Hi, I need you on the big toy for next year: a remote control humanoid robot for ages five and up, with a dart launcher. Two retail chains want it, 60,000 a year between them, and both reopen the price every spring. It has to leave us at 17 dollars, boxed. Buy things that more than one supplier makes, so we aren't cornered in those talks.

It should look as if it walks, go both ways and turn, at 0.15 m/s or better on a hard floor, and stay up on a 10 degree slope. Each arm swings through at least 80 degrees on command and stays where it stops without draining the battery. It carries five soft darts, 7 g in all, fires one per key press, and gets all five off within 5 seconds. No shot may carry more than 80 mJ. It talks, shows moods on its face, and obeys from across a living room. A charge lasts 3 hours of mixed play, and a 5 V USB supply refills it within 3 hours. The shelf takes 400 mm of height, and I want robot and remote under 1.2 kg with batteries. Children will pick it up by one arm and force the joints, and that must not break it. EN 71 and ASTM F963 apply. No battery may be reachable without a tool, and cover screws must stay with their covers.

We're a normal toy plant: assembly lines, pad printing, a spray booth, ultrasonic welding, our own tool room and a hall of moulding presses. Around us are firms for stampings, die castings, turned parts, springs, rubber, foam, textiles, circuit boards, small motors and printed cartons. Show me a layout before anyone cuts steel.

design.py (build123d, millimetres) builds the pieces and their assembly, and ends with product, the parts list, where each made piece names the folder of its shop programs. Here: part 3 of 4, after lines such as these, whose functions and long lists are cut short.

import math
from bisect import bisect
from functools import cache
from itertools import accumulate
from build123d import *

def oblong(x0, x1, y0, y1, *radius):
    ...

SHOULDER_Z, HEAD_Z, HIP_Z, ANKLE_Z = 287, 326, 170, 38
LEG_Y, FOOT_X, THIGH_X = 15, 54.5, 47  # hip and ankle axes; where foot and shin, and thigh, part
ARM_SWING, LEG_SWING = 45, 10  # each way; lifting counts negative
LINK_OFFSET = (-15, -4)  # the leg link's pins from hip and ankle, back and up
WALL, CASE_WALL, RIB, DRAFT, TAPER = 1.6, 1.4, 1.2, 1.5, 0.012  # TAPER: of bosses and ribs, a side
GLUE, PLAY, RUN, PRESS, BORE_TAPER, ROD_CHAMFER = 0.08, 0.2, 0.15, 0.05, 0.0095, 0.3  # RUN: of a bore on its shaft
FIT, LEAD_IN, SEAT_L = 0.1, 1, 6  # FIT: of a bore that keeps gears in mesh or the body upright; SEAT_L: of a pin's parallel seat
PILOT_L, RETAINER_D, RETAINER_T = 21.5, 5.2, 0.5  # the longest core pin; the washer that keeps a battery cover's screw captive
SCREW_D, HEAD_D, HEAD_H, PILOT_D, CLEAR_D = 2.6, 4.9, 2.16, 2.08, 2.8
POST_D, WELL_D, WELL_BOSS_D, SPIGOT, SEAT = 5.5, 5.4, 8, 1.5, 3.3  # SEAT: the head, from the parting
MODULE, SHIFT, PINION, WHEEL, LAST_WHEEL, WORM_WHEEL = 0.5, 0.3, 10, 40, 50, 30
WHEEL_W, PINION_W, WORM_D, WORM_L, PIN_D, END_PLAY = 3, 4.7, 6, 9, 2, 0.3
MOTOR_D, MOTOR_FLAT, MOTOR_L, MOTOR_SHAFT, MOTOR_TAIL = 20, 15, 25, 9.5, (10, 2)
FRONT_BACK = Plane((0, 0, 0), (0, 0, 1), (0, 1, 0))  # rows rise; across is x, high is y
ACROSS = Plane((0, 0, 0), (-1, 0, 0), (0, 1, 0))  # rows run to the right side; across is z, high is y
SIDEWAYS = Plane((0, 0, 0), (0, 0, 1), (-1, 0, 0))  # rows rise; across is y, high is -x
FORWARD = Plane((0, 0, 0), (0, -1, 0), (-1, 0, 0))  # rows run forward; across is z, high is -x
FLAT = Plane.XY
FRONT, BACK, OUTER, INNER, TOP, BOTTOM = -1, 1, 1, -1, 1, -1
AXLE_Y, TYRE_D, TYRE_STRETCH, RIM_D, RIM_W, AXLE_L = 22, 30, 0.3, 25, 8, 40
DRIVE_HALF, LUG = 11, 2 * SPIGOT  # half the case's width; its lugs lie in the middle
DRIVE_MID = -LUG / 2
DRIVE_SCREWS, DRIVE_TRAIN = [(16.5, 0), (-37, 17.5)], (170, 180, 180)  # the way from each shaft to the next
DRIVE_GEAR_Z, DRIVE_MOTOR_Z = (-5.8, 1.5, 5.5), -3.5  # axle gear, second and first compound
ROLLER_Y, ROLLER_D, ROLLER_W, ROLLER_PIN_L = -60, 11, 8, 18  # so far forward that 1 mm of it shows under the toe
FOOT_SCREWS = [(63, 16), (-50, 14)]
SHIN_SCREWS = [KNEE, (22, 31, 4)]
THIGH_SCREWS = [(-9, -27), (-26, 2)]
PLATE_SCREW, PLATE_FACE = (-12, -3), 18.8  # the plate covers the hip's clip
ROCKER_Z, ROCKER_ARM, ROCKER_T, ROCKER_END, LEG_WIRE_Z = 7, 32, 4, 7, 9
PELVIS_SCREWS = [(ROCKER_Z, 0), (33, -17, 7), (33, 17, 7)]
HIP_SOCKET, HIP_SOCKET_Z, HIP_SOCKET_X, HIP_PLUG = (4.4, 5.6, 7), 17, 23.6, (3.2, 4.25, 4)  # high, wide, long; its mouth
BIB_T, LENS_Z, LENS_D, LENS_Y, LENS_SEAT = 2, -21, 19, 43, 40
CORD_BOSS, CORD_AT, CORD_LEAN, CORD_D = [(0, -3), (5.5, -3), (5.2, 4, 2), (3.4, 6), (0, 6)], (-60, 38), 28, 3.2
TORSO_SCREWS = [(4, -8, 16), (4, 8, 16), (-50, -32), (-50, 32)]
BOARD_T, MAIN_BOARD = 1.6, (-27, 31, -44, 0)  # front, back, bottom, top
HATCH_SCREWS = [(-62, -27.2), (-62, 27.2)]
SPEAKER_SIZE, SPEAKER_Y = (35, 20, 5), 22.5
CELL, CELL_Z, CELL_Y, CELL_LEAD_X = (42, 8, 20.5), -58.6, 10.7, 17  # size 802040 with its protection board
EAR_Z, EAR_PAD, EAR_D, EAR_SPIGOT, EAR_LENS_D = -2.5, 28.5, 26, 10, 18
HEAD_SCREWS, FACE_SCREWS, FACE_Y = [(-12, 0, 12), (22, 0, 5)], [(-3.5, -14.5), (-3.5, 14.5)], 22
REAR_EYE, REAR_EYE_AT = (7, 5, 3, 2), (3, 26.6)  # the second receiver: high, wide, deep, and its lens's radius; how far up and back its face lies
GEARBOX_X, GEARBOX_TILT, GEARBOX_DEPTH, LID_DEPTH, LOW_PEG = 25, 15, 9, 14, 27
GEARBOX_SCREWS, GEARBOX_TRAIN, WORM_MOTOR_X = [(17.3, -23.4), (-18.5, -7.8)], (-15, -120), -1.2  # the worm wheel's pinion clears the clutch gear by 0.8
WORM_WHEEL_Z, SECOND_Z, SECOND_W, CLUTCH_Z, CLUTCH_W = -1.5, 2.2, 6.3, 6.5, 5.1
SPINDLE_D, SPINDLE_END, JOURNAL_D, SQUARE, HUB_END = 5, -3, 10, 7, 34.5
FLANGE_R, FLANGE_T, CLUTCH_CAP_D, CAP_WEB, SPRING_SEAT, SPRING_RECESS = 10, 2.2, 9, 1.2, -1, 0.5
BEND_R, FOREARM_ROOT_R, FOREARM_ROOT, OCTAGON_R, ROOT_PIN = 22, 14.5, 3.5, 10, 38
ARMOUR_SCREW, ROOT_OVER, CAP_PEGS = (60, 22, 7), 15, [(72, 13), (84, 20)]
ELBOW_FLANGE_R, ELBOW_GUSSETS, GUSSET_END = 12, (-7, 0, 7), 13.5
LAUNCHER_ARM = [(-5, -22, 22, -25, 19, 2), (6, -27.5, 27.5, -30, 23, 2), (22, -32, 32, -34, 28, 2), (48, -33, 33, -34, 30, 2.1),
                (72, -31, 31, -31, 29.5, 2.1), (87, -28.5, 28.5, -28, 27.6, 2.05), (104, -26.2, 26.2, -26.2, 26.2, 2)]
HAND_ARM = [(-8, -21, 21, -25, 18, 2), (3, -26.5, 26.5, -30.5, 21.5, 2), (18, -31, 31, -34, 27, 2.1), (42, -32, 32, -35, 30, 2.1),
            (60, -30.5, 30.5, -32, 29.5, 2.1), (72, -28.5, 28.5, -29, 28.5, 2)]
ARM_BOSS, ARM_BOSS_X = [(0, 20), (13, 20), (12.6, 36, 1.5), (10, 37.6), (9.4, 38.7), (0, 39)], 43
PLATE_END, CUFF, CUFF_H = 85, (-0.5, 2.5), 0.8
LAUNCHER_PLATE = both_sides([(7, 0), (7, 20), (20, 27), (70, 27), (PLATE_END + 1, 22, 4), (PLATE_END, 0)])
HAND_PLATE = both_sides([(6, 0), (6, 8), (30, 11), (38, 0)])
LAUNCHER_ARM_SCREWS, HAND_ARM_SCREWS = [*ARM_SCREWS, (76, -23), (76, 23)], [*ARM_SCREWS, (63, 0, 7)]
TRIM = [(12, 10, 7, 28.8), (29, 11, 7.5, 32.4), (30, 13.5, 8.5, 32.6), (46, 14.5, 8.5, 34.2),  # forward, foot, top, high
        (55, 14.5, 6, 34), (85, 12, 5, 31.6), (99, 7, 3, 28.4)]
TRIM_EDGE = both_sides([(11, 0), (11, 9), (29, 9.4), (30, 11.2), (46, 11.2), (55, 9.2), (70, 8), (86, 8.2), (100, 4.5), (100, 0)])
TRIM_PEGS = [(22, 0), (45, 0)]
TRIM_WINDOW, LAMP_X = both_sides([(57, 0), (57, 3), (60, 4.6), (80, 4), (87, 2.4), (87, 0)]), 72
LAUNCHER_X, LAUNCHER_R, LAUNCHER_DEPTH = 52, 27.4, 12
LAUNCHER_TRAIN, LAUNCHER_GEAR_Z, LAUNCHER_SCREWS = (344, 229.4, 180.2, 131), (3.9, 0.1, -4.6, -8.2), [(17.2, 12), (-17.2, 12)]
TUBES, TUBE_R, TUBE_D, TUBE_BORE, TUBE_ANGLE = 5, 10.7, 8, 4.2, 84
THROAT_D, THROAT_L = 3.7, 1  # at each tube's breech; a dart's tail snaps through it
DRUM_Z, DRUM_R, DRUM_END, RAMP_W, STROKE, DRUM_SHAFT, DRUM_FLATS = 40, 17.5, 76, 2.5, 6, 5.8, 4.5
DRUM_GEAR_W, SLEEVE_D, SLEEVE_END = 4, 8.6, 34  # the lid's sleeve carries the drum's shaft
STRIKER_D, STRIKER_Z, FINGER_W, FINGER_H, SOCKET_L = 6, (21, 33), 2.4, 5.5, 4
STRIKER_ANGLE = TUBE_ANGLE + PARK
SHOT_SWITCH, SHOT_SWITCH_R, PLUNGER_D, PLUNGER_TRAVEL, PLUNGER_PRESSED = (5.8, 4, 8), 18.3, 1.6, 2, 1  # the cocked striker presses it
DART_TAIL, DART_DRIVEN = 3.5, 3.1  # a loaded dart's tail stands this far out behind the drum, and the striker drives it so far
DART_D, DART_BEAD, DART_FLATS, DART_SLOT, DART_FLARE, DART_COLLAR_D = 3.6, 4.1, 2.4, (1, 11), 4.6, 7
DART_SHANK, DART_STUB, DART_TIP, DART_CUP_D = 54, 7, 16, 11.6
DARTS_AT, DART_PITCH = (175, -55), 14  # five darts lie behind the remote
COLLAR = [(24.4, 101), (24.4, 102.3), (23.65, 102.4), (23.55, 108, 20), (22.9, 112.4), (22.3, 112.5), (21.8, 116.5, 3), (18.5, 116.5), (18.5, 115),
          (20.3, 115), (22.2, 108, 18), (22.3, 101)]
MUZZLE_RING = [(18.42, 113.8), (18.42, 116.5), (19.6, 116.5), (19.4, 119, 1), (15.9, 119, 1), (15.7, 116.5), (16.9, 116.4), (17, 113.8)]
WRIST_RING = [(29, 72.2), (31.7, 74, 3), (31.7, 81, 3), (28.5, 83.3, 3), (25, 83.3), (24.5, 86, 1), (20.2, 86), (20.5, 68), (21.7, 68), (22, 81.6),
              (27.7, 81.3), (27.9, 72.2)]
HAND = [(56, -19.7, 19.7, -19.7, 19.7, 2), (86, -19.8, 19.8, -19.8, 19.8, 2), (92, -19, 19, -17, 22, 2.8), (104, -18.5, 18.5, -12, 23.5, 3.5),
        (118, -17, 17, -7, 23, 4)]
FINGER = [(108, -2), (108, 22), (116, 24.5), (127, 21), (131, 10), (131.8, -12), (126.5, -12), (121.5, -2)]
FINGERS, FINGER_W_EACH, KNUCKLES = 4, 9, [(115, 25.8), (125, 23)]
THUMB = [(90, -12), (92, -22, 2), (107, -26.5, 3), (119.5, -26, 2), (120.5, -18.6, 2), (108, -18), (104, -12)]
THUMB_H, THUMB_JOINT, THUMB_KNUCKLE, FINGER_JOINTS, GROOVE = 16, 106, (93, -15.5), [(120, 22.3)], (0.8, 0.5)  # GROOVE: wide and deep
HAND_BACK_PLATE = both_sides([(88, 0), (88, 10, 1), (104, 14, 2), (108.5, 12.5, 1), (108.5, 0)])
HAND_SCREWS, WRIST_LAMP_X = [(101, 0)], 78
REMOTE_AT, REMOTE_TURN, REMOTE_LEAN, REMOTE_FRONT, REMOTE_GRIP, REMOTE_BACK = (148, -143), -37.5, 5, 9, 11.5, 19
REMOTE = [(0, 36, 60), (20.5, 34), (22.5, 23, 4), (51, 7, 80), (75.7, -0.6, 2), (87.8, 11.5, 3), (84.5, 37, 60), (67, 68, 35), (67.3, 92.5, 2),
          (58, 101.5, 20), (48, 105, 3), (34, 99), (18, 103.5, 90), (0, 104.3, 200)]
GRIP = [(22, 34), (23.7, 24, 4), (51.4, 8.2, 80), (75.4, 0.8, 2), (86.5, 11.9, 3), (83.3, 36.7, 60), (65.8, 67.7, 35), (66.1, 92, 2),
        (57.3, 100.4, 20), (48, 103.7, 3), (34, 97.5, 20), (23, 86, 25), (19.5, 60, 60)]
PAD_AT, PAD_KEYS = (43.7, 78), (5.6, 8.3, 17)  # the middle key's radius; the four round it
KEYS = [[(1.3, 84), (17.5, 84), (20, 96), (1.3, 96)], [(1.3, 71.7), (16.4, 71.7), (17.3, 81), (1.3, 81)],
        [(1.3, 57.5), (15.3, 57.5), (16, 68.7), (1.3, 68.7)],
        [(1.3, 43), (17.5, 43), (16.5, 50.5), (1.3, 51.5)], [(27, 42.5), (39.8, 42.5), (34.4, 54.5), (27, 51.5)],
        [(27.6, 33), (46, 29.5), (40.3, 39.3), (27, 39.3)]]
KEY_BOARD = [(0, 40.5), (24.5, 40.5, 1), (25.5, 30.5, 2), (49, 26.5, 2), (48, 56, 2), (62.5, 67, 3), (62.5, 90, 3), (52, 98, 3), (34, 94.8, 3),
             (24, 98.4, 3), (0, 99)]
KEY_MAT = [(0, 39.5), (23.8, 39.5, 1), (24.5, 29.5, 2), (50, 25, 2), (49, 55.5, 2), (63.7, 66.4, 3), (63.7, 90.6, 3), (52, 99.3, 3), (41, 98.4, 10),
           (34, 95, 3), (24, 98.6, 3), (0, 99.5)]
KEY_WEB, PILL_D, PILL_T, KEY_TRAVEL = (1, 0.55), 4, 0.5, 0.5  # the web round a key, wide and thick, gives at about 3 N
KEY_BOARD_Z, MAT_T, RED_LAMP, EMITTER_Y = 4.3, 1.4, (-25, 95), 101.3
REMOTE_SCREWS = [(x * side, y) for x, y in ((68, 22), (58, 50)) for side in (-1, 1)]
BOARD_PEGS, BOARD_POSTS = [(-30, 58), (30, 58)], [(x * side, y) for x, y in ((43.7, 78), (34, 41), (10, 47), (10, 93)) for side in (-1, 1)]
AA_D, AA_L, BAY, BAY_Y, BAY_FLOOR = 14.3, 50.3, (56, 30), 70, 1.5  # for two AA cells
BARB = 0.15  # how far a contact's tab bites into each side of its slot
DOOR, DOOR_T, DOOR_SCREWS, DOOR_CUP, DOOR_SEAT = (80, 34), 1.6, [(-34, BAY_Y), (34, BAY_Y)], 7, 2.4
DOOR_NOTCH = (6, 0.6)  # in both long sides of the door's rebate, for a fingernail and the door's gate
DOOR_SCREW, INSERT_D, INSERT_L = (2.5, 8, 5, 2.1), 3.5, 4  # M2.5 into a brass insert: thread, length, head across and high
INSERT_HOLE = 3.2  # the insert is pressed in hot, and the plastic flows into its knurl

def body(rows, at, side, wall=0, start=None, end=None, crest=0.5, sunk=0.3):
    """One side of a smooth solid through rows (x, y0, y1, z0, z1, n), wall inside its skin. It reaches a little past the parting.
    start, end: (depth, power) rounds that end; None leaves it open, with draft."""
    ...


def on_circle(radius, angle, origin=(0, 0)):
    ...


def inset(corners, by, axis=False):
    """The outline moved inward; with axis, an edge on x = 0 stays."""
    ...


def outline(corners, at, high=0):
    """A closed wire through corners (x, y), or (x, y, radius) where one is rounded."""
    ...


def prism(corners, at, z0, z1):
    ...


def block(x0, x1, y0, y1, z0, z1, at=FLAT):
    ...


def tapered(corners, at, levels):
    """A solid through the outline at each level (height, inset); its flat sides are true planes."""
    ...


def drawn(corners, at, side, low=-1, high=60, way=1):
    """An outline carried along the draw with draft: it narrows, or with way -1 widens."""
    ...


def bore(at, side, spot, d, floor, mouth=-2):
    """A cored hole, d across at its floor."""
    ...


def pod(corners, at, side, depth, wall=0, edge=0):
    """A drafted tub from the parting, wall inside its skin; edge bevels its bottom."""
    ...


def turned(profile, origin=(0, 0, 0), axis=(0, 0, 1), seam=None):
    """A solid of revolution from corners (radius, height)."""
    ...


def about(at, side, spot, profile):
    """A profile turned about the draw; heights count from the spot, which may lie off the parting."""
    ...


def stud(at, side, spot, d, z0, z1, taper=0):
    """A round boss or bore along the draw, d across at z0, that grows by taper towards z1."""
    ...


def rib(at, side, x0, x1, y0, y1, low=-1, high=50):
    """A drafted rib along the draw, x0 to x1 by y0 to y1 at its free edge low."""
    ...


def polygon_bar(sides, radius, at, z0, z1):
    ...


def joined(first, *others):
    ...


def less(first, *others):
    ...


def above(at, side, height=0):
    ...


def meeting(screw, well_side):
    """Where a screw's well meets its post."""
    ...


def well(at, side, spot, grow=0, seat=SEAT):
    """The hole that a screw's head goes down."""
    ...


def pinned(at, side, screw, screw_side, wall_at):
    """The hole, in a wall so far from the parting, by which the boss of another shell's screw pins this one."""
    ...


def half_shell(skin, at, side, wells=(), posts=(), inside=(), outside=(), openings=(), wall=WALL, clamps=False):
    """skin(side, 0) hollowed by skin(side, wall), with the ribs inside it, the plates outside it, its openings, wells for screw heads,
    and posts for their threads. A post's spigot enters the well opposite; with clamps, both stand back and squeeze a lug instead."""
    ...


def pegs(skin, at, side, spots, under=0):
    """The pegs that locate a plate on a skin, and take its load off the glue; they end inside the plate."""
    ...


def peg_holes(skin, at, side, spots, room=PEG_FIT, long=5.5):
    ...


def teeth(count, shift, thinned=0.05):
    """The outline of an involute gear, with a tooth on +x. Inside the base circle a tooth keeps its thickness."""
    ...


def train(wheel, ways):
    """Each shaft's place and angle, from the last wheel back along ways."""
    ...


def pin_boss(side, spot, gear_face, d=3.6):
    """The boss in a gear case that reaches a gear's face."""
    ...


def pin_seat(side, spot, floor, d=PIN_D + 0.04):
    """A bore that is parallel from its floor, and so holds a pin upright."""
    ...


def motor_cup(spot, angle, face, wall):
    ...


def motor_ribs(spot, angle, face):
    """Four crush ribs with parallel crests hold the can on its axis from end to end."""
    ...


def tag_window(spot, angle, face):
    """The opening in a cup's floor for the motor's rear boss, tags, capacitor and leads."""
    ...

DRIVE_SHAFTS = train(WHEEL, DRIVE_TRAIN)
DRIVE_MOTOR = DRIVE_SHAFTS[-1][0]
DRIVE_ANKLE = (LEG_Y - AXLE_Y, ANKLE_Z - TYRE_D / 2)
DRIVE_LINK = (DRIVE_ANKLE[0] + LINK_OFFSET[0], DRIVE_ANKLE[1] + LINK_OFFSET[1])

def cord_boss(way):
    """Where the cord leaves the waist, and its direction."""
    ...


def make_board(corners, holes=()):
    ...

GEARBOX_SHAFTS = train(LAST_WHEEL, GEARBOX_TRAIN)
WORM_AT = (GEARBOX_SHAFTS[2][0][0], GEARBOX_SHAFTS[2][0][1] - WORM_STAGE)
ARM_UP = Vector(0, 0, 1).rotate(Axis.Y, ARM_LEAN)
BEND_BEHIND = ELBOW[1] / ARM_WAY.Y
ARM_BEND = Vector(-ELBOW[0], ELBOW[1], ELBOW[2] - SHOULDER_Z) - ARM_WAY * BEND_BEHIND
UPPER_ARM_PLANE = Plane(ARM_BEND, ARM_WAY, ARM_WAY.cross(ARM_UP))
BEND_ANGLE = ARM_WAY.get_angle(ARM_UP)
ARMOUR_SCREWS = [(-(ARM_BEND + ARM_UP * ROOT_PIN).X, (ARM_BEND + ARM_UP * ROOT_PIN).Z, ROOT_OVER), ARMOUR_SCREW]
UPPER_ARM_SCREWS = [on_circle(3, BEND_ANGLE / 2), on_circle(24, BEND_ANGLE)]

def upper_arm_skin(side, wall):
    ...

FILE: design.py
def upper_arm_holes(side, grow=0):
    """The bore of its stub, and the notches by which the bosses of the armour's screw pin it."""
    end, up = BEND_BEHIND + FOREARM_ROOT, Vector(*on_circle(1, BEND_ANGLE))
    holes = [stud(SIDEWAYS, INNER, (0, 0), 13 + grow, end - 3, end + 5)]
    for way, d in ((FRONT, POST_D), (BACK, WELL_BOSS_D)):
        spot = UPPER_ARM_PLANE.to_local_coords(ARM_BEND + ARM_UP * ROOT_PIN + Vector(0, way * 19, 0))
        r = (d + 0.9 + grow) / 2 + way * TAPER * ROOT_OVER
        holes.append(prism(oblong(-r, r, -side * 3 * r, spot.Z + side * r, r), Plane((spot.X, spot.Y, 0), up, up.cross(Vector(0, 0, 1))), -4, 4))
    return holes


def upper_arm_half(side, **screws):
    end = BEND_BEHIND + FOREARM_ROOT
    flange = turned([(0, end + 1.7), (ELBOW_FLANGE_R, end + 1.85), (ELBOW_FLANGE_R, end + 3.7), (0, end + 3.85)], axis=(1, 0, 0),
                    seam=(0, 0, -side))
    with BuildPart() as part:
        add(half_shell(upper_arm_skin, FLAT, side, **screws))
        add(polygon_bar(8, OCTAGON_R, Plane.YZ, end - 0.8, end + 2.5).fuse(flange) & above(FLAT, side))
        add(upper_arm_holes(side), mode=Mode.SUBTRACT)
    return part.part


@cache
def make_right_upper_arm_outer():
    return upper_arm_half(TOP, posts=UPPER_ARM_SCREWS)


@cache
def make_right_upper_arm_inner():
    return upper_arm_half(BOTTOM, wells=UPPER_ARM_SCREWS)


# ---- Forearms
@cache
def launcher_arm_hull(side, wall):
    return body(LAUNCHER_ARM, FLAT, side, wall, (5, 1))


@cache
def hand_arm_hull(side, wall):
    return body(HAND_ARM, FLAT, side, wall, (5, 1), (4, 1))


def forearm_skin(hull, plate, side, wall):
    skin = hull(side, wall)
    if wall == 0:
        skin = joined(skin, *(hull(side, -1) & drawn(corners, FLAT, side) for corners in [plate] * (side == TOP)))
    return skin.fuse(*(turned(inset(ARM_BOSS, wall, True), (ARM_BOSS_X, 0, 0), (0, way, 0), (0, 0, -side)) for way in (-1, 1)))


@cache
def launcher_arm_skin(side, wall):
    return forearm_skin(launcher_arm_hull, LAUNCHER_PLATE, side, wall)


@cache
def hand_arm_skin(side, wall):
    return forearm_skin(hand_arm_hull, HAND_PLATE, side, wall)


def along_arm(d, x0, x1):
    return stud(SIDEWAYS, INNER, (0, 0), d, x0, x1)


def elbow_mouth(grow=0):
    return along_arm(2 * FOREARM_ROOT_R + 1.8 + grow, -12, FOREARM_ROOT)


def forearm_half(hull, skin, side, out, inside=(), outside=(), openings=(), **screws):
    """With the elbow's gusseted socket, the band and lugs on its cuff, and the cord's hole on the side out."""
    socket = rib(FLAT, side, FOREARM_ROOT + 0.3, FOREARM_ROOT + 0.3 + RIB, -13.5, 13.5)
    gussets = [rib(FLAT, side, FOREARM_ROOT + 1, GUSSET_END, y - RIB / 2, y + RIB / 2, math.sqrt((ELBOW_FLANGE_R + 0.8) ** 2 - y * y)) for y in ELBOW_GUSSETS]
    band = hull(side, -CUFF_H) & drawn(oblong(*CUFF, -40, 40), FLAT, side, -0.1)
    lugs = hull(side, -2) & Compound([drawn(oblong(-2.5, 4, y - 2.5, y + 2.5, 1), FLAT, side, 0) for y in (-19, 0, 19)])
    holes = [elbow_mouth().fuse(polygon_bar(8, OCTAGON_R + 0.12, Plane.YZ, 0, 8)), stud(FRONT_BACK, out, (0, ARM_BOSS_X), CORD_D + 0.8, 34, 41)]
    return half_shell(skin, FLAT, side, inside=[socket, *gussets, *inside], outside=[band, lugs, *outside], openings=[*holes, *openings], **screws)


def launcher_arm_half(side, inside=(), **features):
    back, front = LAUNCHER_X - LAUNCHER_DEPTH - 0.45, LAUNCHER_X + LAUNCHER_DEPTH + 0.45
    ribs = [rib(FLAT, side, x, x + RIB, -16, 16).cut(along_arm(2 * r, x - 2, x + 3))
            for x, r in ((back - RIB, 25), (LAUNCHER_X - 3, LAUNCHER_R + 0.1), (front, 24))]
    lip = rib(FLAT, side, COLLAR[0][1] - 1.6, COLLAR[0][1] - 0.4, -30, 30).cut(along_arm(45, 95, 105))
    rim = turned([(23.8, 102.55), (25.4, 102.5), (25.4, 103.5), (23.8, 103.5)], axis=(1, 0, 0), seam=(0, 0, -side))
    return forearm_half(launcher_arm_hull, launcher_arm_skin, side, -1, [*ribs, lip, rim, *inside], **features)


def make_launcher_arm_top():
    studs = [pod(oblong(42, 48, way * 17.5 - 3.5, way * 17.5 + 3.5, 2.4), FLAT, TOP, 29.3, edge=1.3) for way in (-1, 1)]
    holes = [bore(FLAT, TOP, (LAMP_X, 0), 3.05, 33, 20), *peg_holes(launcher_arm_hull(TOP, -1), FLAT, TOP, TRIM_PEGS)]
    with BuildPart() as part:
        add(launcher_arm_half(TOP, [stud(FLAT, TOP, (LAMP_X, 0), 5.5, 25.5, 35, TAPER)], outside=studs, openings=holes, posts=LAUNCHER_ARM_SCREWS))
    return part.part

def make_launcher_arm_bottom():
    keyway = drawn(oblong(LAUNCHER_X - 5, LAUNCHER_X + 1, -2.2, 2.2), FLAT, BOTTOM, 25, LAUNCHER_R + 2.7)
    with BuildPart() as part:
        add(launcher_arm_half(BOTTOM, openings=[keyway], wells=LAUNCHER_ARM_SCREWS))
    return part.part


def hand_arm_half(side, **screws):
    with BuildPart() as part:
        add(forearm_half(hand_arm_hull, hand_arm_skin, side, 1, openings=[along_arm(43.7, 67, 75)], **screws))
    return part.part


def make_hand_arm_top():
    return hand_arm_half(TOP, posts=HAND_ARM_SCREWS)


def make_hand_arm_bottom():
    return hand_arm_half(BOTTOM, wells=HAND_ARM_SCREWS)


def trim_ridge(rise=0):
    return Solid.make_loft([Wire.make_polygon([(x + 0.02 * (z - 20) * (1 - 2 * k / (len(TRIM) - 1)), y, z)
                                               for y, z in ((-foot - 7, 20), (foot + 7, 20), (top, high + rise), (-top, high + rise))])
                            for k, (x, foot, top, high) in enumerate(TRIM)], ruled=True)


def over_plate(grow=0):
    return drawn(oblong(0, PLATE_END + 0.4 + grow, -30, 30), FLAT, TOP, 0)


def make_launcher_trim():
    with BuildPart() as part:
        add(trim_ridge() & drawn(TRIM_EDGE, FLAT, TOP, 24, 36))
        add([turned([(0, 26), (3, 26), (2.8, 33.6, 1.5), (0, 33.8)], (43, way * 10.5, 0)) for way in (-1, 1)])
        add(launcher_arm_hull(TOP, -1 - GLUE) & over_plate(), mode=Mode.SUBTRACT)
        add(launcher_arm_hull(TOP, -GLUE), mode=Mode.SUBTRACT)
        add(drawn(TRIM_WINDOW, FLAT, TOP, 25, 40, -1), mode=Mode.SUBTRACT)
        add(pegs(launcher_arm_hull, FLAT, TOP, TRIM_PEGS, 1))
    return part.part


def make_launcher_window():
    with BuildPart() as part:
        add(trim_ridge(0.6) & drawn(TRIM_WINDOW, FLAT, TOP, 27, 40))
        add(launcher_arm_hull(TOP, -1 - GLUE), mode=Mode.SUBTRACT)
    return part.part


def ring(profile):
    with BuildPart() as part:
        add(turned(profile))
    return part.part


def make_muzzle_collar():
    return ring(COLLAR)


def make_muzzle_ring():
    return ring(MUZZLE_RING)


def make_wrist_ring():
    return ring(WRIST_RING)


# ---- Launcher
LAUNCHER_SHAFTS = train(LAST_WHEEL, LAUNCHER_TRAIN)
LAUNCHER_MOTOR = LAUNCHER_SHAFTS[-1][0]
LAUNCHER_MOTOR_ANGLE = math.degrees(math.atan2(LAUNCHER_MOTOR[1], LAUNCHER_MOTOR[0])) + 90
LAUNCHER_FLOOR = LAUNCHER_DEPTH - CASE_WALL
STRIKER_PLANE = FLAT.rotated((0, 0, STRIKER_ANGLE - 90))  # the striker and its switch lie on its y axis
PLUNGER_TIP = STRIKER_Z[1] - FINGER_H - STROKE + PLUNGER_PRESSED


@cache
def launcher_skin(side, wall):
    case = stud(FLAT, side, (0, 0), 2 * (LAUNCHER_R - wall), -0.3 - wall / 4, LAUNCHER_DEPTH - wall, -TAPER)
    return case if side == TOP else case.fuse(motor_cup(LAUNCHER_MOTOR, LAUNCHER_MOTOR_ANGLE, -LAUNCHER_FLOOR, wall))


def launcher_half(side, faces, extra=(), **screws):
    spots = [spot for spot, _ in LAUNCHER_SHAFTS[1:4]]
    return half_shell(launcher_skin, FLAT, side, inside=[*(pin_boss(side, spot, face) for spot, face in zip(spots, faces)), *extra],
                      openings=[pin_seat(side, spot, 10.1) for spot in spots], wall=CASE_WALL, **screws)


def make_launcher_case():
    motor = (LAUNCHER_MOTOR, LAUNCHER_MOTOR_ANGLE, -LAUNCHER_FLOOR)
    with BuildPart() as part:
        add(launcher_half(BOTTOM, LAUNCHER_GEAR_Z[1:], motor_ribs(*motor), posts=LAUNCHER_SCREWS))
        for spot, face in zip(((0, 0), LAUNCHER_SHAFTS[1][0]), LAUNCHER_GEAR_Z):
            add(pin_boss(BOTTOM, spot, face) & above(FLAT, TOP, -LAUNCHER_FLOOR - 0.5))
            add(pin_seat(BOTTOM, spot, 10.1), mode=Mode.SUBTRACT)
        add(drawn(oblong(-2, 2, -LAUNCHER_R - 2.4, -LAUNCHER_R + 0.7), FLAT, BOTTOM, 0, 4.5))  # its key in the forearm
        add(tag_window(*motor), mode=Mode.SUBTRACT)
    return part.part


def make_launcher_lid():
    guide, high, at = (0, TUBE_R), STRIKER_Z[1], STRIKER_PLANE
    x, y = on_circle(6.6, LAUNCHER_MOTOR_ANGLE - 135, LAUNCHER_MOTOR)
    wide, deep = (size / 2 + GLUE for size in SHOT_SWITCH[:2])
    pocket = oblong(-wide, wide, SHOT_SWITCH_R - deep, SHOT_SWITCH_R + deep)
    with BuildPart() as part:
        add(launcher_half(TOP, [z + WHEEL_W + PINION_W for z in LAUNCHER_GEAR_Z[1:]],
                          [pin_boss(TOP, (0, 0), LAUNCHER_GEAR_Z[0] + DRUM_GEAR_W, 9)], wells=LAUNCHER_SCREWS))
        add(stud(FLAT, TOP, (x, y), 2.4, 0.05 - LAUNCHER_FLOOR, LAUNCHER_FLOOR + 0.5, TAPER))  # holds the motor in its cup
        add(stud(FLAT, TOP, (0, 0), SLEEVE_D, SLEEVE_END, LAUNCHER_DEPTH - 0.5, TAPER))
        add(stud(at, TOP, guide, STRIKER_D + 2.8, high + 0.5, LAUNCHER_DEPTH - 0.5, TAPER))
        add(drawn(oblong(-wide - 1, wide + 1, TUBE_R + 2, SHOT_SWITCH_R + deep + 1), at, TOP, LAUNCHER_DEPTH - 0.5, LAUNCHER_DEPTH + 3))
        add([bore(at, TOP, guide, STRIKER_D + 0.05, LAUNCHER_DEPTH, high + 1), prism(pocket, at, LAUNCHER_DEPTH, LAUNCHER_DEPTH + 4)], mode=Mode.SUBTRACT)
        add(drawn(oblong(-FINGER_W / 2 - 0.1, FINGER_W / 2 + 0.1, TUBE_R, TUBE_R + 6), at, TOP, high - FINGER_H - STROKE - 0.5, high + 1, -1),
            mode=Mode.SUBTRACT)
        add(stud(FLAT, TOP, (0, 0), DRUM_SHAFT + FIT, DRUM_Z - SOCKET_L - PLAY, 0, BORE_TAPER), mode=Mode.SUBTRACT)
    return part.part


def make_shot_switch():
    with BuildPart() as part:
        Box(*SHOT_SWITCH, align=(Align.CENTER, Align.CENTER, Align.MIN))
        with Locations((0, 0, SHOT_SWITCH[2])):
            Hole(PLUNGER_D / 2 + 0.05, 2 * PLUNGER_TRAVEL + 0.1)
    return part.part


def make_switch_plunger():
    with BuildPart() as part:
        add(turned([(0, SHOT_SWITCH[2] - PLUNGER_TRAVEL), (PLUNGER_D / 2, SHOT_SWITCH[2] - PLUNGER_TRAVEL),
                    (PLUNGER_D / 2, PLUNGER_TIP - LAUNCHER_DEPTH, 0.4), (0, PLUNGER_TIP - LAUNCHER_DEPTH)]))
    return part.part


def shaft_flats(grow, z0, z1):
    return stud(FLAT, TOP, (0, 0), DRUM_SHAFT + grow, z0, z1) & block(-5, 5, -(DRUM_FLATS + grow) / 2, (DRUM_FLATS + grow) / 2, z0, z1)


def make_drum_gear():
    length = DRUM_Z - LAUNCHER_GEAR_Z[0]
    with BuildPart() as part:
        extrude(teeth(LAST_WHEEL, -SHIFT), DRUM_GEAR_W)
        with BuildSketch():
            Circle(MODULE * LAST_WHEEL / 2 - 2.6)
            Circle(3.2, mode=Mode.SUBTRACT)
        extrude(amount=DRUM_GEAR_W / 2, mode=Mode.SUBTRACT)
        add(stud(FLAT, TOP, (0, 0), DRUM_SHAFT, length - SOCKET_L - PLAY, 1, BORE_TAPER))
        add(shaft_flats(0, length - SOCKET_L - PLAY, length).rotate(Axis.Z, TUBE_ANGLE))
        add(pin_seat(TOP, (0, 0), SEAT_L + 1, PIN_D + FIT), mode=Mode.SUBTRACT)
        add([stud(FLAT, TOP, (0, 0), PIN_D, SEAT_L, length - PILOT_L - WALL, -BORE_TAPER),
             stud(FLAT, TOP, (0, 0), PILOT_D, length, length - PILOT_L, -BORE_TAPER)], mode=Mode.SUBTRACT)
    return part.part


def make_drum():
    inner, length = DRUM_R - RAMP_W, DRUM_END - DRUM_Z
    ramp = Solid.revolve(Face(outline([(inner, 0.5), (DRUM_R - 0.1, 0.5), (DRUM_R - 0.2, -STROKE), (inner + 0.1, -STROKE)], Plane.XZ)),
                         360 / TUBES - 9, Axis.Z).rotate(Axis.Z, 6.5)
    slope, drop = (Plane((0, 0, 0), (*on_circle(1, angle + 90), 0), (*on_circle(1, angle), 0)) for angle in (36, 360 / TUBES - 4.5))
    ramp = less(ramp, prism([(-9.8, 0.9), (8.4, -STROKE - 0.1), (-9.8, -STROKE - 0.1)], slope, 5, 25),
                prism([(0, 1), (-0.1, -STROKE - 1), (3, -STROKE - 1), (3, 1)], drop, 5, 25))
    middle = TUBE_R * math.cos(math.pi / TUBES)
    web = drawn(oblong(middle - 0.8, middle + 0.8, -3.2, 3.2), FLAT, TOP, 1, 22)  # ties each tube to the next, inside the collar
    barrel = [(0, -1), (THROAT_D / 2, -1), (THROAT_D / 2, THROAT_L), (TUBE_BORE / 2, THROAT_L + 0.6), (TUBE_BORE / 2 + BORE_TAPER * length, length + 0.1),
              (0, length + 0.1)]
    with BuildPart() as part:
        add(stud(FLAT, TOP, (0, 0), 2 * DRUM_R, 0, WALL))
        add(stud(FLAT, BOTTOM, (0, 0), DRUM_SHAFT + 3, 0, SOCKET_L, -TAPER))
        add(shaft_flats(0.1, -SOCKET_L - 1, 0), mode=Mode.SUBTRACT)
        for k in range(TUBES):
            spot = on_circle(TUBE_R, 360 * k / TUBES)
            add([ramp.rotate(Axis.Z, 360 * k / TUBES), stud(FLAT, TOP, spot, TUBE_D, length, 1, BORE_TAPER)])
            add(web.rotate(Axis.Z, 360 * (k + 0.5) / TUBES))
        add([about(FLAT, TOP, on_circle(TUBE_R, 360 * k / TUBES), barrel) for k in range(TUBES)], mode=Mode.SUBTRACT)
        Hole(CLEAR_D / 2)
    return part.part


def make_striker():
    (low, high), r, reach = STRIKER_Z, STRIKER_D / 2, DRUM_R - TUBE_R - 0.2
    tip = DRUM_Z - high
    with BuildPart() as part:
        add(turned([(2.13, low - high), (r - 0.06, low - high), (r + 0.07, 0), (1.8, 0), (1.7, tip - DART_TAIL + DART_DRIVEN, 0.5),
                    (0, tip - DART_TAIL + DART_DRIVEN), (0, -1.5), (2.03, -1.5)]))
        add(drawn(oblong(-FINGER_W / 2, FINGER_W / 2, r - 0.6, SHOT_SWITCH_R + PLUNGER_D / 2 + 0.3 - TUBE_R), FLAT, BOTTOM, 0, FINGER_H))
        finger = prism([(-FINGER_W / 2, -1), (FINGER_W / 2, -1), (FINGER_W / 2 - 0.1, tip, 0.4), (0.1 - FINGER_W / 2, tip, 1.05)], Plane.XZ, -10, 0)
        add(finger & drawn(oblong(-3, 3, reach - 2.1, reach), FLAT, TOP, 0, tip + 1))
    return part.part


def make_dart_stem():
    r, bead, flare, collar, seat = DART_D / 2, DART_BEAD / 2, DART_FLARE / 2, DART_COLLAR_D / 2, DRUM_END - DRUM_Z + DART_TAIL
    end, (slot, slot_l) = DART_SHANK + DART_STUB, DART_SLOT
    with BuildPart() as part:
        add(turned([(0, 0), (r - 0.4, 0), (r, 0.8), (r, DART_TAIL - 1.6), (bead, DART_TAIL - 0.8), (bead, DART_TAIL - 0.5), (r, DART_TAIL),
                    (r, seat - 7), (flare, seat - 4), (flare, seat), (collar, seat), (collar, seat + 1.2), (r, seat + 2.4), (r, DART_SHANK + 1),
                    (r - 0.6, DART_SHANK + 1), (r - 0.6, end - 2.5), (r, end - 2.5), (r - 0.3, end), (0, end)], axis=(1, 0, 0), seam=(0, 1, 0)))
        add(prism(oblong(-2, slot_l, -slot / 2, slot / 2, 0.45), FLAT, -3, 3), mode=Mode.SUBTRACT)
        for side in (TOP, BOTTOM):
            add(prism([(-1, side * DART_FLATS / 2), (slot_l, side * DART_FLATS / 2), (slot_l + 3, side * 3), (-1, side * 3)], Plane.XZ, -3, 3),
                mode=Mode.SUBTRACT)
    return part.part


def make_dart_tip():
    """A suction cup, moulded over the stem's barb."""
    neck, cup, end, stem = DART_COLLAR_D / 2 - 0.3, DART_CUP_D / 2, DART_TIP, Pos(-DART_SHANK, 0, 0) * make_dart_stem()
    with BuildPart() as part:
        add(turned([(0, 0), (neck - 0.3, 0), (neck, end - 8, 3), (neck - 0.4, end - 5.5, 2), (cup, end - 0.7), (cup - 0.1, end), (cup - 0.7, end),
                    (1.2, end - 4.6, 3), (0, end - 4.8)], axis=(1, 0, 0), seam=(0, 1, 0)))
        add(stem, mode=Mode.SUBTRACT)
    return part.part


# ---- Hand
def finger_block(by=0, low=None):
    """The fingers' outline from the side, by inside its back and carried down to low."""
    corners = inset([(FINGER[0][0] - 4, low), (FINGER[0][0] - 4, FINGER[1][1] - 1), *FINGER[2:5], (FINGER[5][0] + 0.036 * (FINGER[5][1] - low), low)],
                    by)
    half = FINGERS * FINGER_W_EACH / 2 - 0.15 - min(by, WALL + 1.3) * (by > 2) * 0.6 - 1.3 * (by <= 2)
    return prism(corners, Plane.XZ, -30, 30) & drawn(oblong(90, 150, -half, half), FLAT, TOP, low, 30)


@cache
def hand_skin(side, wall):
    return body(HAND, FLAT, side, wall, end=(6, 0.6)).fuse(pod(THUMB, FLAT, side, THUMB_H if side == TOP else 4, wall, 2 if side == TOP else 1))


def thumb_groove(grow=0):
    wide, deep = (size + grow for size in GROOVE)
    slab = drawn(oblong(THUMB_JOINT - wide / 2, THUMB_JOINT + wide / 2, -32, -19.6 + grow), FLAT, TOP, 0, THUMB_H + 2, -1)
    return slab.cut(pod(THUMB, FLAT, TOP, THUMB_H, deep, 2))


def wrist_holes(side):
    return [pinned(FLAT, side, HAND_ARM_SCREWS[-1], BOTTOM, HAND[0][4]), stud(FRONT_BACK, BACK, (0, WRIST_LAMP_X), 3.1, 15, 25)]


def make_hand_back():
    edges = [FINGER_W_EACH * (k - FINGERS / 2) for k in range(FINGERS + 1)]
    levels = [level for a, b in zip(edges, edges[1:]) for level in ((a, 1.3), (a + 1.3, 0), (b - 1.3, 0))] + [(edges[-1], 1.3)]
    fingers = tapered(FINGER, Plane.XZ, levels) & drawn(oblong(90, 150, edges[0] + 0.05, edges[-1] - 0.05), FLAT, TOP, -13, 30)
    joints = [drawn(oblong(x - GROOVE[0] / 2, x + GROOVE[0] / 2, -25, 25), FLAT, TOP, high, 30, -1) for x, high in FINGER_JOINTS]
    plate = body(HAND, FLAT, TOP, -1, end=(6, 0.6)) & drawn(HAND_BACK_PLATE, FLAT, TOP, 5)
    thumb_knuckle = about(FLAT, TOP, THUMB_KNUCKLE, [(0, 2), (3.35, 2), (3.1, THUMB_H + 3.2, 1.6), (0, THUMB_H + 3.2)])
    with BuildPart() as part:
        add(half_shell(hand_skin, FLAT, TOP, posts=HAND_SCREWS, outside=[plate, thumb_knuckle], openings=wrist_holes(TOP)))
        add(fingers.cut(*joints, hand_skin(TOP, 0.8), block(100, FINGER[-1][0], -30, 30, -5, 0)))
        add([turned([(0, high - 4), (2.9, high - 4), (2.7, high, 1.5), (0, high)], (x, y + FINGER_W_EACH / 2, 0)) for x, high in KNUCKLES
             for y in edges[:-1]])
        add([finger_block(2.8, -20).cut(block(90, 112, -30, 30, -30, 30)), thumb_groove()], mode=Mode.SUBTRACT)
    return part.part


def make_palm():
    with BuildPart() as part:
        add(half_shell(hand_skin, FLAT, BOTTOM, wells=HAND_SCREWS, openings=wrist_holes(BOTTOM)))
    return part.part


# ---- Remote
def left_and_right(corners):
    return [corners, [(-x, y, *r) for x, y, *r in corners]]


def whole(corners):
    right, left = left_and_right(corners)
    return right + [corner for corner in left[::-1] if corner[0]]


def middle_of(corners):
    return tuple(sum(corner[k] for corner in corners) / len(corners) for k in (0, 1))


def key_outlines():
    middle, inner, outer = PAD_KEYS
    pad = [[(*on_circle(r, 90 * k + a, PAD_AT), edge)
            for r, a, edge in ((inner, -33, 1), (outer, -37, 1.5), (outer + 1.7, 0, 17), (outer, 37, 1.5), (inner, 33, 1), (inner + 0.6, 0, 8))]
           for k in range(4)]
    fire = [(*on_circle(middle / math.cos(math.pi / 4), 45 + 90 * k, PAD_AT), middle) for k in range(4)]
    return [key for corners in (*pad, fire, *([(x, y, 1.3) for x, y in key] for key in KEYS)) for key in left_and_right(corners)]


@cache
def remote_skin(side, wall):
    sunk = 0.3 + wall / 4
    if side == BOTTOM:
        lean = math.tan(math.radians(REMOTE_LEAN))
        return tapered(whole(REMOTE), FLAT, [(sunk, wall - sunk * lean), (wall / 2 - 15.5, wall + 15.5 * lean),
                                             (wall - REMOTE_BACK, wall * 0.8 + 3.6)])
    plate = tapered(whole(REMOTE), FLAT, [(-sunk, wall), (REMOTE_FRONT - 2 - wall / 2, wall + 0.15), (REMOTE_FRONT - wall, wall * 0.9 + 1.8)])
    return plate.fuse(*(tapered(grip, FLAT, [(5, wall + 0.1), (REMOTE_FRONT - 0.4 - wall / 2, wall + 0.6), (REMOTE_GRIP - wall, wall * 0.7 + 4)])
                        for grip in left_and_right(GRIP)))


def emitter_seat():
    return stud(FRONT_BACK, BACK, (0, 0), 5.1, 100, 110)


def make_remote_front():
    pegs = [stud(FLAT, TOP, spot, 2.4, KEY_BOARD_Z - 1, 12, TAPER) for spot in BOARD_PEGS]
    keys = [drawn(inset(key, -0.35), FLAT, TOP, 6, 13) for key in key_outlines()]
    creases = [prism(crease, FLAT, REMOTE_GRIP - 0.4, 13) for crease in left_and_right([(38.2, 57), (52, 29), (71, 8), (71.6, 8.6), (52.8, 29.5), (39, 57.4)])]
    with BuildPart() as part:
        add(half_shell(remote_skin, FLAT, TOP, posts=REMOTE_SCREWS, inside=pegs,
                       openings=[*keys, *creases, bore(FLAT, TOP, RED_LAMP, 3.2, 13, 5), emitter_seat()]))
    return part.part


def battery_bay(grow):
    """The bay and its door's rebate."""
    (length, width), (door_l, door_w) = BAY, DOOR
    bay = drawn(oblong(-length / 2 - grow, length / 2 + grow, BAY_Y - width / 2 - grow, BAY_Y + width / 2 + grow, 1), FLAT, BOTTOM,
                BAY_FLOOR - 1.1 * grow, 22, -1)
    rebate = [oblong(-x - grow, x + grow, BAY_Y - y - grow, BAY_Y + y + grow, r)
              for x, y, r in ((door_l / 2, door_w / 2, 3), (DOOR_NOTCH[0] / 2, door_w / 2 + DOOR_NOTCH[1], 0.5))]
    return bay.fuse(*(prism(corners, FLAT, DOOR_T + grow - REMOTE_BACK, -23) for corners in rebate))


CELL_ROW = AA_D / 2 + 0.2
CELL_ROWS = [BAY_Y - CELL_ROW, BAY_Y + CELL_ROW]
AA_Z = -BAY_FLOOR - AA_D / 2 - 0.05


def contact_slot(way, y, grow=0):
    x = way * (BAY[0] / 2 - 0.5)
    return block(x - 0.5 - grow, x + 0.5 + grow, y - 1.5 - grow, y + 1.5 + grow, -BAY_FLOOR - 0.5, 3)


def door_seat(spot, grow=0):
    """The recess for a cup of the door, with the hole for its screw's insert."""
    floor = REMOTE_BACK - DOOR_CUP
    return joined(stud(FLAT, BOTTOM, spot, WELL_BOSS_D + 2 * (PLAY + grow), floor - grow, REMOTE_BACK + 1, TAPER),
                  stud(FLAT, BOTTOM, spot, INSERT_HOLE + 2 * grow, floor - INSERT_L - 1 - grow, floor + 1))


def make_remote_back():
    inside = [battery_bay(WALL), *(stud(FLAT, BOTTOM, spot, d, low, 20, TAPER) for spot in DOOR_SCREWS
                                   for d, low in ((2 * INSERT_D, REMOTE_BACK - DOOR_CUP - INSERT_L - 1 - WALL), (11, REMOTE_BACK - DOOR_CUP - WALL)))]
    with BuildPart() as part:
        add(half_shell(remote_skin, FLAT, BOTTOM, wells=REMOTE_SCREWS, inside=inside))
        add([stud(FLAT, BOTTOM, spot, 2.4, -KEY_BOARD_Z, REMOTE_BACK - 1, TAPER) for spot in BOARD_POSTS])
        add([battery_bay(0), emitter_seat(), *map(door_seat, DOOR_SCREWS), *(contact_slot(way, y) for way in (-1, 1) for y in CELL_ROWS)],
            mode=Mode.SUBTRACT)
    return part.part


def door_well(x, grow=0):
    return well(FLAT, BOTTOM, (x, 0), grow, -DOOR_SEAT)


def make_battery_door():
    """A washer under each cup keeps its screw in the door, and leaves it room to back out of the thread."""
    with BuildPart() as part:
        with BuildSketch():
            RectangleRounded(DOOR[0] - 2 * PLAY, DOOR[1] - 2 * PLAY, 3)
        extrude(amount=DOOR_T)
        with Locations((-15, 0, DOOR_T), (15, 0, DOOR_T)):
            Box(RIB, BAY[1] - 4, REMOTE_BACK - DOOR_T + AA_Z - AA_D / 2 - 0.25, align=(Align.CENTER, Align.CENTER, Align.MIN))
        for x, _ in DOOR_SCREWS:
            add(stud(FLAT, TOP, (x, 0), WELL_BOSS_D, DOOR_CUP, 1, TAPER))
            add([door_well(x), stud(FLAT, TOP, (x, 0), CLEAR_D, 0, DOOR_CUP), stud(FLAT, TOP, (x, 0), WELL_D, DOOR_SEAT + RIB, DOOR_CUP + 1, TAPER)],
                mode=Mode.SUBTRACT)
    return part.part


def make_pill():
    """Laid in the key mat's mould; it bridges a key's pads."""
    with BuildPart() as part:
        Cylinder(PILL_D / 2, PILL_T, align=(Align.CENTER, Align.CENTER, Align.MIN))
    return part.part


def pill_places():
    return [Pos(*middle_of(key), KEY_TRAVEL) for key in key_outlines()]


def make_key_mat():
    keys = key_outlines()
    highs = [(REMOTE_GRIP if abs(key[0][0]) > 23 else REMOTE_FRONT) + 1.4 - KEY_BOARD_Z - BOARD_T for key in keys]
    pill = make_pill()
    with BuildPart() as part:
        extrude(Face(outline(whole(KEY_MAT), FLAT)), MAT_T, dir=(0, 0, 1))
        with Locations(BOARD_PEGS):
            Hole(1.4)
        with Locations(RED_LAMP):
            Hole(2.1)
        add([tapered(key, FLAT, [(1, 0), (high - 0.6, 0.1), (high, 0.7)]) for key, high in zip(keys, highs)])
        add([*(prism(inset(key, -KEY_WEB[0]), FLAT, -1, MAT_T - KEY_WEB[1]) for key in keys), *(place * pill for place in pill_places())],
            mode=Mode.SUBTRACT)
    return part.part


def make_key_board():
    leads = [((RED_LAMP[0] + x, RED_LAMP[1]), 0.9) for x in (-1.27, 1.27)]
    return make_board(whole(KEY_BOARD), [*((spot, 2.6) for spot in BOARD_PEGS), *leads])


def make_aa_cell():
    with BuildPart() as part:
        add(turned([(0, 0), (6.75, 0), (AA_D / 2, 0.5), (AA_D / 2, 48.6), (6.75, 49.1), (2.55, 49.1), (2.55, AA_L), (0, AA_L)]))
    return part.part


def make_contact(*poles):
    """A battery contact on the bay's end wall at x = 0, with a barbed tab for each pole: (y, reach) of a dimple or conical spring."""
    with BuildPart() as part:
        add(block(0, 0.4, poles[0][0] - 5, poles[-1][0] + 5, AA_Z - 5, -BAY_FLOOR))
        for y, reach in poles:
            add(block(0, 1, y - 1.5, y + 1.5, -BAY_FLOOR, 2))
            add(prism([(-0.9, y - 1.5 - BARB), (0.3, y - 1.5), (0.3, y + 1.5), (-0.9, y + 1.5 + BARB)], SIDEWAYS, -1, 0))
            add(turned([(0, 0.2), (min(4, 3 * reach), 0.2), (2, reach), (0, reach)], (0, y, AA_Z), (1, 0, 0)))
    return part.part


# ---- Where the pieces sit; of two, the right one comes first
WAYS, SIDE_NAMES = (-1, 1), ("Right", "Left")
FLIP = Rot(180, 0, 0)


def frame(origin, x_dir, z_dir):
    return Plane(origin, x_dir, z_dir).location


def on_shaft(shaft, z):
    (x, y), angle = shaft
    return Pos(x, y, z) * Rot(0, 0, angle)


def other_side(place):
    """The left counterpart of a place on the right."""
    plane = Plane(place)
    return frame(*((-v.X, v.Y, v.Z) for v in (plane.origin, plane.x_dir, plane.z_dir)))


HEAD, CHEST_AT, PELVIS = Pos(0, 0, HEAD_Z), Pos(0, 0, SHOULDER_Z), Pos(0, 0, HIP_Z)
FEET = [Pos(way * FOOT_X, 0, 0) for way in WAYS]
SHINS = [Pos(way * FOOT_X, LEG_Y, ANKLE_Z) for way in WAYS]
THIGHS = [Pos(way * THIGH_X, LEG_Y, HIP_Z) for way in WAYS]
DRIVES = [foot * frame((-DRIVE_MID, AXLE_Y, TYRE_D / 2), (0, 1, 0), (1, 0, 0)) for foot in FEET]
ROLLERS = [foot * frame((0, ROLLER_Y, ROLLER_D / 2), (0, 1, 0), (1, 0, 0)) for foot in FEET]
HUBS = [drive * Pos(0, 0, DRIVE_MID) * turn * Pos(0, 0, DRIVE_HALF + 0.5) for drive in DRIVES for turn in (FLIP, Rot())]
LINKS = [drive * Pos(*DRIVE_LINK, DRIVE_MID) for drive in DRIVES]
HIP_ROD, LINK_ROD = (frame((0, LEG_Y + back, HIP_Z + up), (0, 1, 0), (1, 0, 0)) for back, up in ((0, 0), LINK_OFFSET))
ROCKER = PELVIS * frame((0, -0.1 - ROCKER_T / 2, ROCKER_Z), (1, 0, 0), (0, -1, 0))
GEARBOXES = [CHEST_AT * frame((way * GEARBOX_X, 0, 0), (0, way, 0), (way, 0, 0)) * Rot(0, 0, GEARBOX_TILT) for way in WAYS]
WORMS = [box * frame((*WORM_AT, 0), (0, 1, 0), (1, 0, 0)) for box in GEARBOXES]
UPPER_ARMS = [CHEST_AT * UPPER_ARM_PLANE.location, other_side(CHEST_AT * UPPER_ARM_PLANE.location) * Rot(0, 0, 180)]
RIGHT_FOREARM = UPPER_ARMS[0] * Pos(BEND_BEHIND, 0, 0) * Rot(-360 / 8, 0, 0)
LEFT_FOREARM = other_side(RIGHT_FOREARM)
LAUNCHER = RIGHT_FOREARM * frame((LAUNCHER_X, 0, 0), (0, 1, 0), (1, 0, 0))
STRIKER, TRIP = (LAUNCHER * STRIKER_PLANE.location * Pos(0, r, LAUNCHER_DEPTH) for r in (TUBE_R, SHOT_SWITCH_R))
MUZZLE, WRIST = (arm * frame((0, 0, 0), (0, 1, 0), (1, 0, 0)) for arm in (RIGHT_FOREARM, LEFT_FOREARM))
EARS = [HEAD * frame((way * EAR_PAD, 0, EAR_Z), (0, 1, 0), (way, 0, 0)) for way in WAYS]
BOARD = CHEST_AT * frame((-BOARD_T / 2, 0, 0), (0, 1, 0), (1, 0, 0))
FACE = HEAD * frame((0, BOARD_T - FACE_Y, 0), (1, 0, 0), (0, -1, 0))
REAR_RECEIVER = HEAD * FRONT_BACK.location * Pos(REAR_EYE_AT[0], 0, REAR_EYE_AT[1])
TRAY = CHEST_AT * FRONT_BACK.location * Pos(CELL_Z, 0, CELL_Y - CELL[1] / 2)
HIP_SOCKETS = [PELVIS * frame((way * HIP_SOCKET_X, HIP_SOCKET[1] / 2 + 0.05, HIP_SOCKET_Z), (0, 0, 1), (way, 0, 0)) for way in WAYS]
SPEAKER = CHEST_AT * frame((0, SPEAKER_Y, CELL_Z), (1, 0, 0), (0, -1, 0))
HANDSET = Pos(*REMOTE_AT, 0) * Rot(0, 0, REMOTE_TURN) * Rot(90 - REMOTE_LEAN, 0, 0) * Pos(0, -outline(REMOTE, FLAT).bounding_box().min.Y, 0)
KEY_PLANE = HANDSET * Pos(0, 0, KEY_BOARD_Z + BOARD_T)
DART_LEAN = math.degrees(math.atan2((DART_CUP_D - DART_D) / 2, DART_SHANK + DART_TIP - 1.5))  # it lies on its tail and its cup
DARTS = [Pos(*DARTS_AT, 0) * Rot(0, 0, REMOTE_TURN) * Pos(0, k * DART_PITCH, DART_D / 2 - 0.04) * Rot(0, -DART_LEAN, 0) * Rot(90, 0, 0) for k in range(TUBES)]
CONTACTS = [HANDSET * Pos(BAY[0] / 2, y, 0) * Rot(0, 0, 180) for y in CELL_ROWS]
DIMPLE, COIL = 1.2, BAY[0] - AA_L - 1.2  # how far a plus and a minus contact reach

MOTORS = [*(drive * Pos(*DRIVE_MOTOR, DRIVE_MOTOR_Z) * Rot(0, 0, 90) for drive in DRIVES),
          *(worm * Pos(0, 0, WORM_MOTOR_X - WORM_AT[0]) for worm in WORMS),
          LAUNCHER * Pos(*LAUNCHER_MOTOR, -LAUNCHER_FLOOR) * Rot(0, 0, LAUNCHER_MOTOR_ANGLE)]

PINIONS = [*(drive * on_shaft(DRIVE_SHAFTS[-1], DRIVE_MOTOR_Z + MOTOR_SHAFT - PINION_W) for drive in DRIVES),
           LAUNCHER * on_shaft(LAUNCHER_SHAFTS[-1], LAUNCHER_GEAR_Z[-1] - 0.5)]
COMPOUNDS = [*(drive * on_shaft(shaft, z) * FLIP for drive in DRIVES for shaft, z in zip(DRIVE_SHAFTS[1:], DRIVE_GEAR_Z[1:])),
             *(LAUNCHER * on_shaft(*pair) for pair in zip(LAUNCHER_SHAFTS[1:], LAUNCHER_GEAR_Z[1:]))]
SHOULDER_GEARS = [box * on_shaft(GEARBOX_SHAFTS[1], SECOND_Z) for box in GEARBOXES]
DRIVE_PINS = [drive * Pos(*spot, DRIVE_MID - 9) for drive in DRIVES for spot, _ in DRIVE_SHAFTS[1:3]]
GEAR_PINS = [*(box * Pos(*spot, -7.5) for box in GEARBOXES for spot, _ in GEARBOX_SHAFTS[1:]),
             *(LAUNCHER * Pos(*spot, -10) for spot, _ in LAUNCHER_SHAFTS[:4])]
LAMPS = [CHEST_AT * frame((0, 9.5 - LENS_Y, LENS_Z), (0, 0, 1), (0, -1, 0)), RIGHT_FOREARM * Pos(LAMP_X, 0, 24.5),
         LEFT_FOREARM * frame((WRIST_LAMP_X, 14.9, 0), (0, 0, 1), (0, 1, 0))]
CORD_STOPS = [*(CHEST_AT * Plane(start - out * 4.1, z_dir=out).location for start, out in map(cord_boss, WAYS)),
              *(arm * frame((ARM_BOSS_X, way * 34, 0), (1, 0, 0), (0, way, 0)) for way, arm in zip(WAYS, (RIGHT_FOREARM, LEFT_FOREARM)))]


def seats(place, at, side, spots, seat=SEAT):
    return [place * Plane(at.from_local_coords(meeting(spot, side)), at.x_dir, at.z_dir * side).location * Pos(0, 0, seat) for spot in spots]


SCREWS = {"head": seats(HEAD, FRONT_BACK, BACK, HEAD_SCREWS), "face": seats(HEAD, FRONT_BACK, BACK, FACE_SCREWS, BOARD_T - FACE_Y),
          "torso": seats(CHEST_AT, FRONT_BACK, BACK, TORSO_SCREWS), "hatch": seats(CHEST_AT, FRONT_BACK, BACK, HATCH_SCREWS),
          "pelvis": seats(PELVIS, FRONT_BACK, BACK, PELVIS_SCREWS),
          "launcher": seats(LAUNCHER, FLAT, TOP, LAUNCHER_SCREWS), "drum": [LAUNCHER * Pos(0, 0, DRUM_Z + WALL)],
          "hand": seats(LEFT_FOREARM, FLAT, BOTTOM, HAND_SCREWS),
          "Right forearm": seats(RIGHT_FOREARM, FLAT, BOTTOM, LAUNCHER_ARM_SCREWS),
          "Left forearm": seats(LEFT_FOREARM, FLAT, BOTTOM, HAND_ARM_SCREWS),
          "remote": seats(HANDSET, FLAT, BOTTOM, REMOTE_SCREWS)}
for k, (way, side) in enumerate(zip(WAYS, SIDE_NAMES)):
    SCREWS |= {f"{side} drive": seats(DRIVES[k], FLAT, TOP, DRIVE_SCREWS), f"{side} shin": seats(SHINS[k], SIDEWAYS, way, SHIN_SCREWS),
               f"{side} thigh": seats(THIGHS[k], SIDEWAYS, way, THIGH_SCREWS),
               f"{side} plate": seats(THIGHS[k], SIDEWAYS, -way, [PLATE_SCREW], PLATE_FACE + WALL),
               f"{side} gearbox": seats(GEARBOXES[k], FLAT, TOP, GEARBOX_SCREWS),
               f"{side} clutch": [GEARBOXES[k] * Pos(0, 0, SPINDLE_END - CAP_WEB) * FLIP],
               f"{side} armour": seats(CHEST_AT, ACROSS, BACK, [(-way * out, *rest) for out, *rest in ARMOUR_SCREWS]),
               f"{side} upper arm": seats(UPPER_ARMS[k], FLAT, BOTTOM, [(-way * x, y) for x, y in UPPER_ARM_SCREWS])}
DOOR_SEATS, INSERTS = (seats(HANDSET, FLAT, BOTTOM, DOOR_SCREWS, REMOTE_BACK - deep) for deep in (DOOR_SEAT, DOOR_CUP))
LONG_SCREWS = [seat for foot, way in zip(FEET, WAYS) for seat in seats(foot, FORWARD, way, FOOT_SCREWS)]


def copies(name, *numbers):
    return [f"{name}-{number}" for number in numbers]


def screws(*seams):
    """The names of the screws that close these seams."""
    before = dict(zip(SCREWS, accumulate(map(len, SCREWS.values()), initial=0)))
    return [f"Screw-{before[seam] + k + 1}" for seam in seams for k in range(len(SCREWS[seam]))]


def point(place, x=0, y=0, z=0):
    return [round(c, 3) for c in (place * Pos(x, y, z)).position]


def heading(place, x=0, y=0, z=1):
    return [round(c, 6) for c in (place * Pos(x, y, z)).position - place.position]


def put(names, way=None, travel=40):
    """A step of the order; way is a direction."""
    step = {"put": [names] if isinstance(names, str) else names}
    return step if way is None else step | {"from": heading(way) if isinstance(way, Location) else list(way), "travel": travel}


def fasten(seam):
    return put(screws(seam), SCREWS[seam][0], 50)


def group(name, *steps):
    return {"group": name, "steps": list(steps)}


def joint(name, on, place, **more):
    """A hinge about the z axis of a place, unless more says otherwise; it is named as the body that it moves."""
    return {"name": name, "type": "hinge", "on": on, "moves": name, "at": point(place), "axis": heading(place), **more}


def couple(follows, drive, ratio, *between):
    return {"follows": follows, "drive": drive, "ratio": ratio, "between": list(between)}


def motor_group(n, gear):
    return group(f"motor {n}", put([f"Motor-{n}", f"Motor shaft-{n}"]), put(gear, MOTORS[n - 1], 15))


def leg(k):
    """Bodies, joints, joins, couples and order of one leg."""
    n, way, side, drive = k + 1, WAYS[k], SIDE_NAMES[k], DRIVES[k]
    hip, ankle, link, axle, second, first, rotor, roller = (f"{side.lower()} {name}"
                                                            for name in ("hip", "ankle", "link", "axle", "second gear", "first gear", "foot motor",
                                                                    "roller"))
    own = lambda *names: [f"{side} {name}-1" for name in names]
    two = lambda name: copies(name, 2 * n - 1, 2 * n)
    out, inward, (gear_2, gear_1) = (way, 0, 0), (-way, 0, 0), two("Compound gear")
    insteps = [f"{name} instep-{n}" for name in SIDE_NAMES[::-way]]
    bodies = {hip: [*own("thigh outer", "thigh inner", "thigh plate", "shin outer", "shin inner"),
                    *screws(f"{side} thigh", f"{side} plate", f"{side} shin")], link: [f"Leg link-{n}"],
              ankle: [*own("foot outer", "foot inner"), *insteps, *(f"{name}-{n}"
                      for name in ("Drive case", "Drive lid", "Motor", "Link pin", "Roller pin")), *two("Drive pin"), *two("Long screw"),
                      *screws(f"{side} drive")],
              axle: [f"Axle-{n}", f"Axle gear-{n}", *two("Wheel"), *two("Tyre")], second: [gear_2], first: [gear_1],
              rotor: [f"Motor shaft-{n}", f"Pinion-{n}"], roller: [f"Roller-{n}"]}
    swing = [-LEG_SWING, LEG_SWING]  # the hip has no drive: its foot's wheels pull the leg along
    joints = [joint(hip, "torso", HIP_ROD * Pos(0, 0, way * THIGH_X), range=swing, holds_by="load"),
              joint(link, "torso", LINK_ROD * Pos(0, 0, way * FOOT_X)), joint(ankle, hip, drive * Pos(*DRIVE_ANKLE, DRIVE_MID)),
              joint(axle, ankle, drive), joint(second, ankle, DRIVE_PINS[2 * k] * Pos(0, 0, 9)),
              joint(first, ankle, DRIVE_PINS[2 * k + 1] * Pos(0, 0, 9)), joint(rotor, ankle, MOTORS[k]), joint(roller, ankle, ROLLERS[k])]
    joins = [[f"Pinion-{n}", f"Motor shaft-{n}", "press"], *([part, f"Axle-{n}", "press"] for part in (f"Axle gear-{n}", *two("Wheel"))),
             *([*pair, "press"] for pair in zip(two("Tyre"), two("Wheel"))),
             *([*pair, "glue"] for pair in zip(insteps, own("foot outer", "foot inner")))]
    ratio = -WHEEL / PINION
    couples = [couple(second, axle, ratio, gear_2, f"Axle gear-{n}"), couple(first, second, ratio, gear_1, gear_2),
               couple(rotor, first, ratio, f"Pinion-{n}", gear_1)]
    wheels = [group(f"wheel {w}", put(f"Wheel-{w}"), put(f"Tyre-{w}", HUBS[w - 1], 15)) for w in (2 * n - 1, 2 * n)]
    halves = [group(f"{side} {half} foot", put(own(f"foot {half}")), put(instep, into, 45))
              for half, instep, into in zip(("outer", "inner"), insteps, (inward, out))]
    order = [motor_group(n, f"Pinion-{n}"), group(axle, put(f"Axle-{n}"), put(f"Axle gear-{n}", drive)), *wheels, *halves,
             group(f"{side} leg", put(f"Drive case-{n}"), put([*two("Drive pin"), f"Link pin-{n}"], drive), put(f"@motor {n}", drive),
                   put(f"@{axle}", drive), put(gear_2, drive), put(gear_1, drive),
                   put(f"Leg link-{n}", drive), put(f"Drive lid-{n}", drive), fasten(f"{side} drive"),
                   *(put(f"@wheel {w}", HUBS[w - 1], 20) for w in (2 * n - 1, 2 * n)),
                   put(own("thigh outer"), out), put(own("thigh inner"), inward), fasten(f"{side} thigh"), put(own("shin outer"), out, 50),
                   put(own("shin inner"), inward, 50), fasten(f"{side} shin"),
                   put(f"@{side} outer foot", out, 50), put(f"Roller pin-{n}", inward), put(f"Roller-{n}", inward),
                   put(f"@{side} inner foot", inward, 50), put(two("Long screw"), inward, 50))]
    return bodies, joints, joins, couples, order
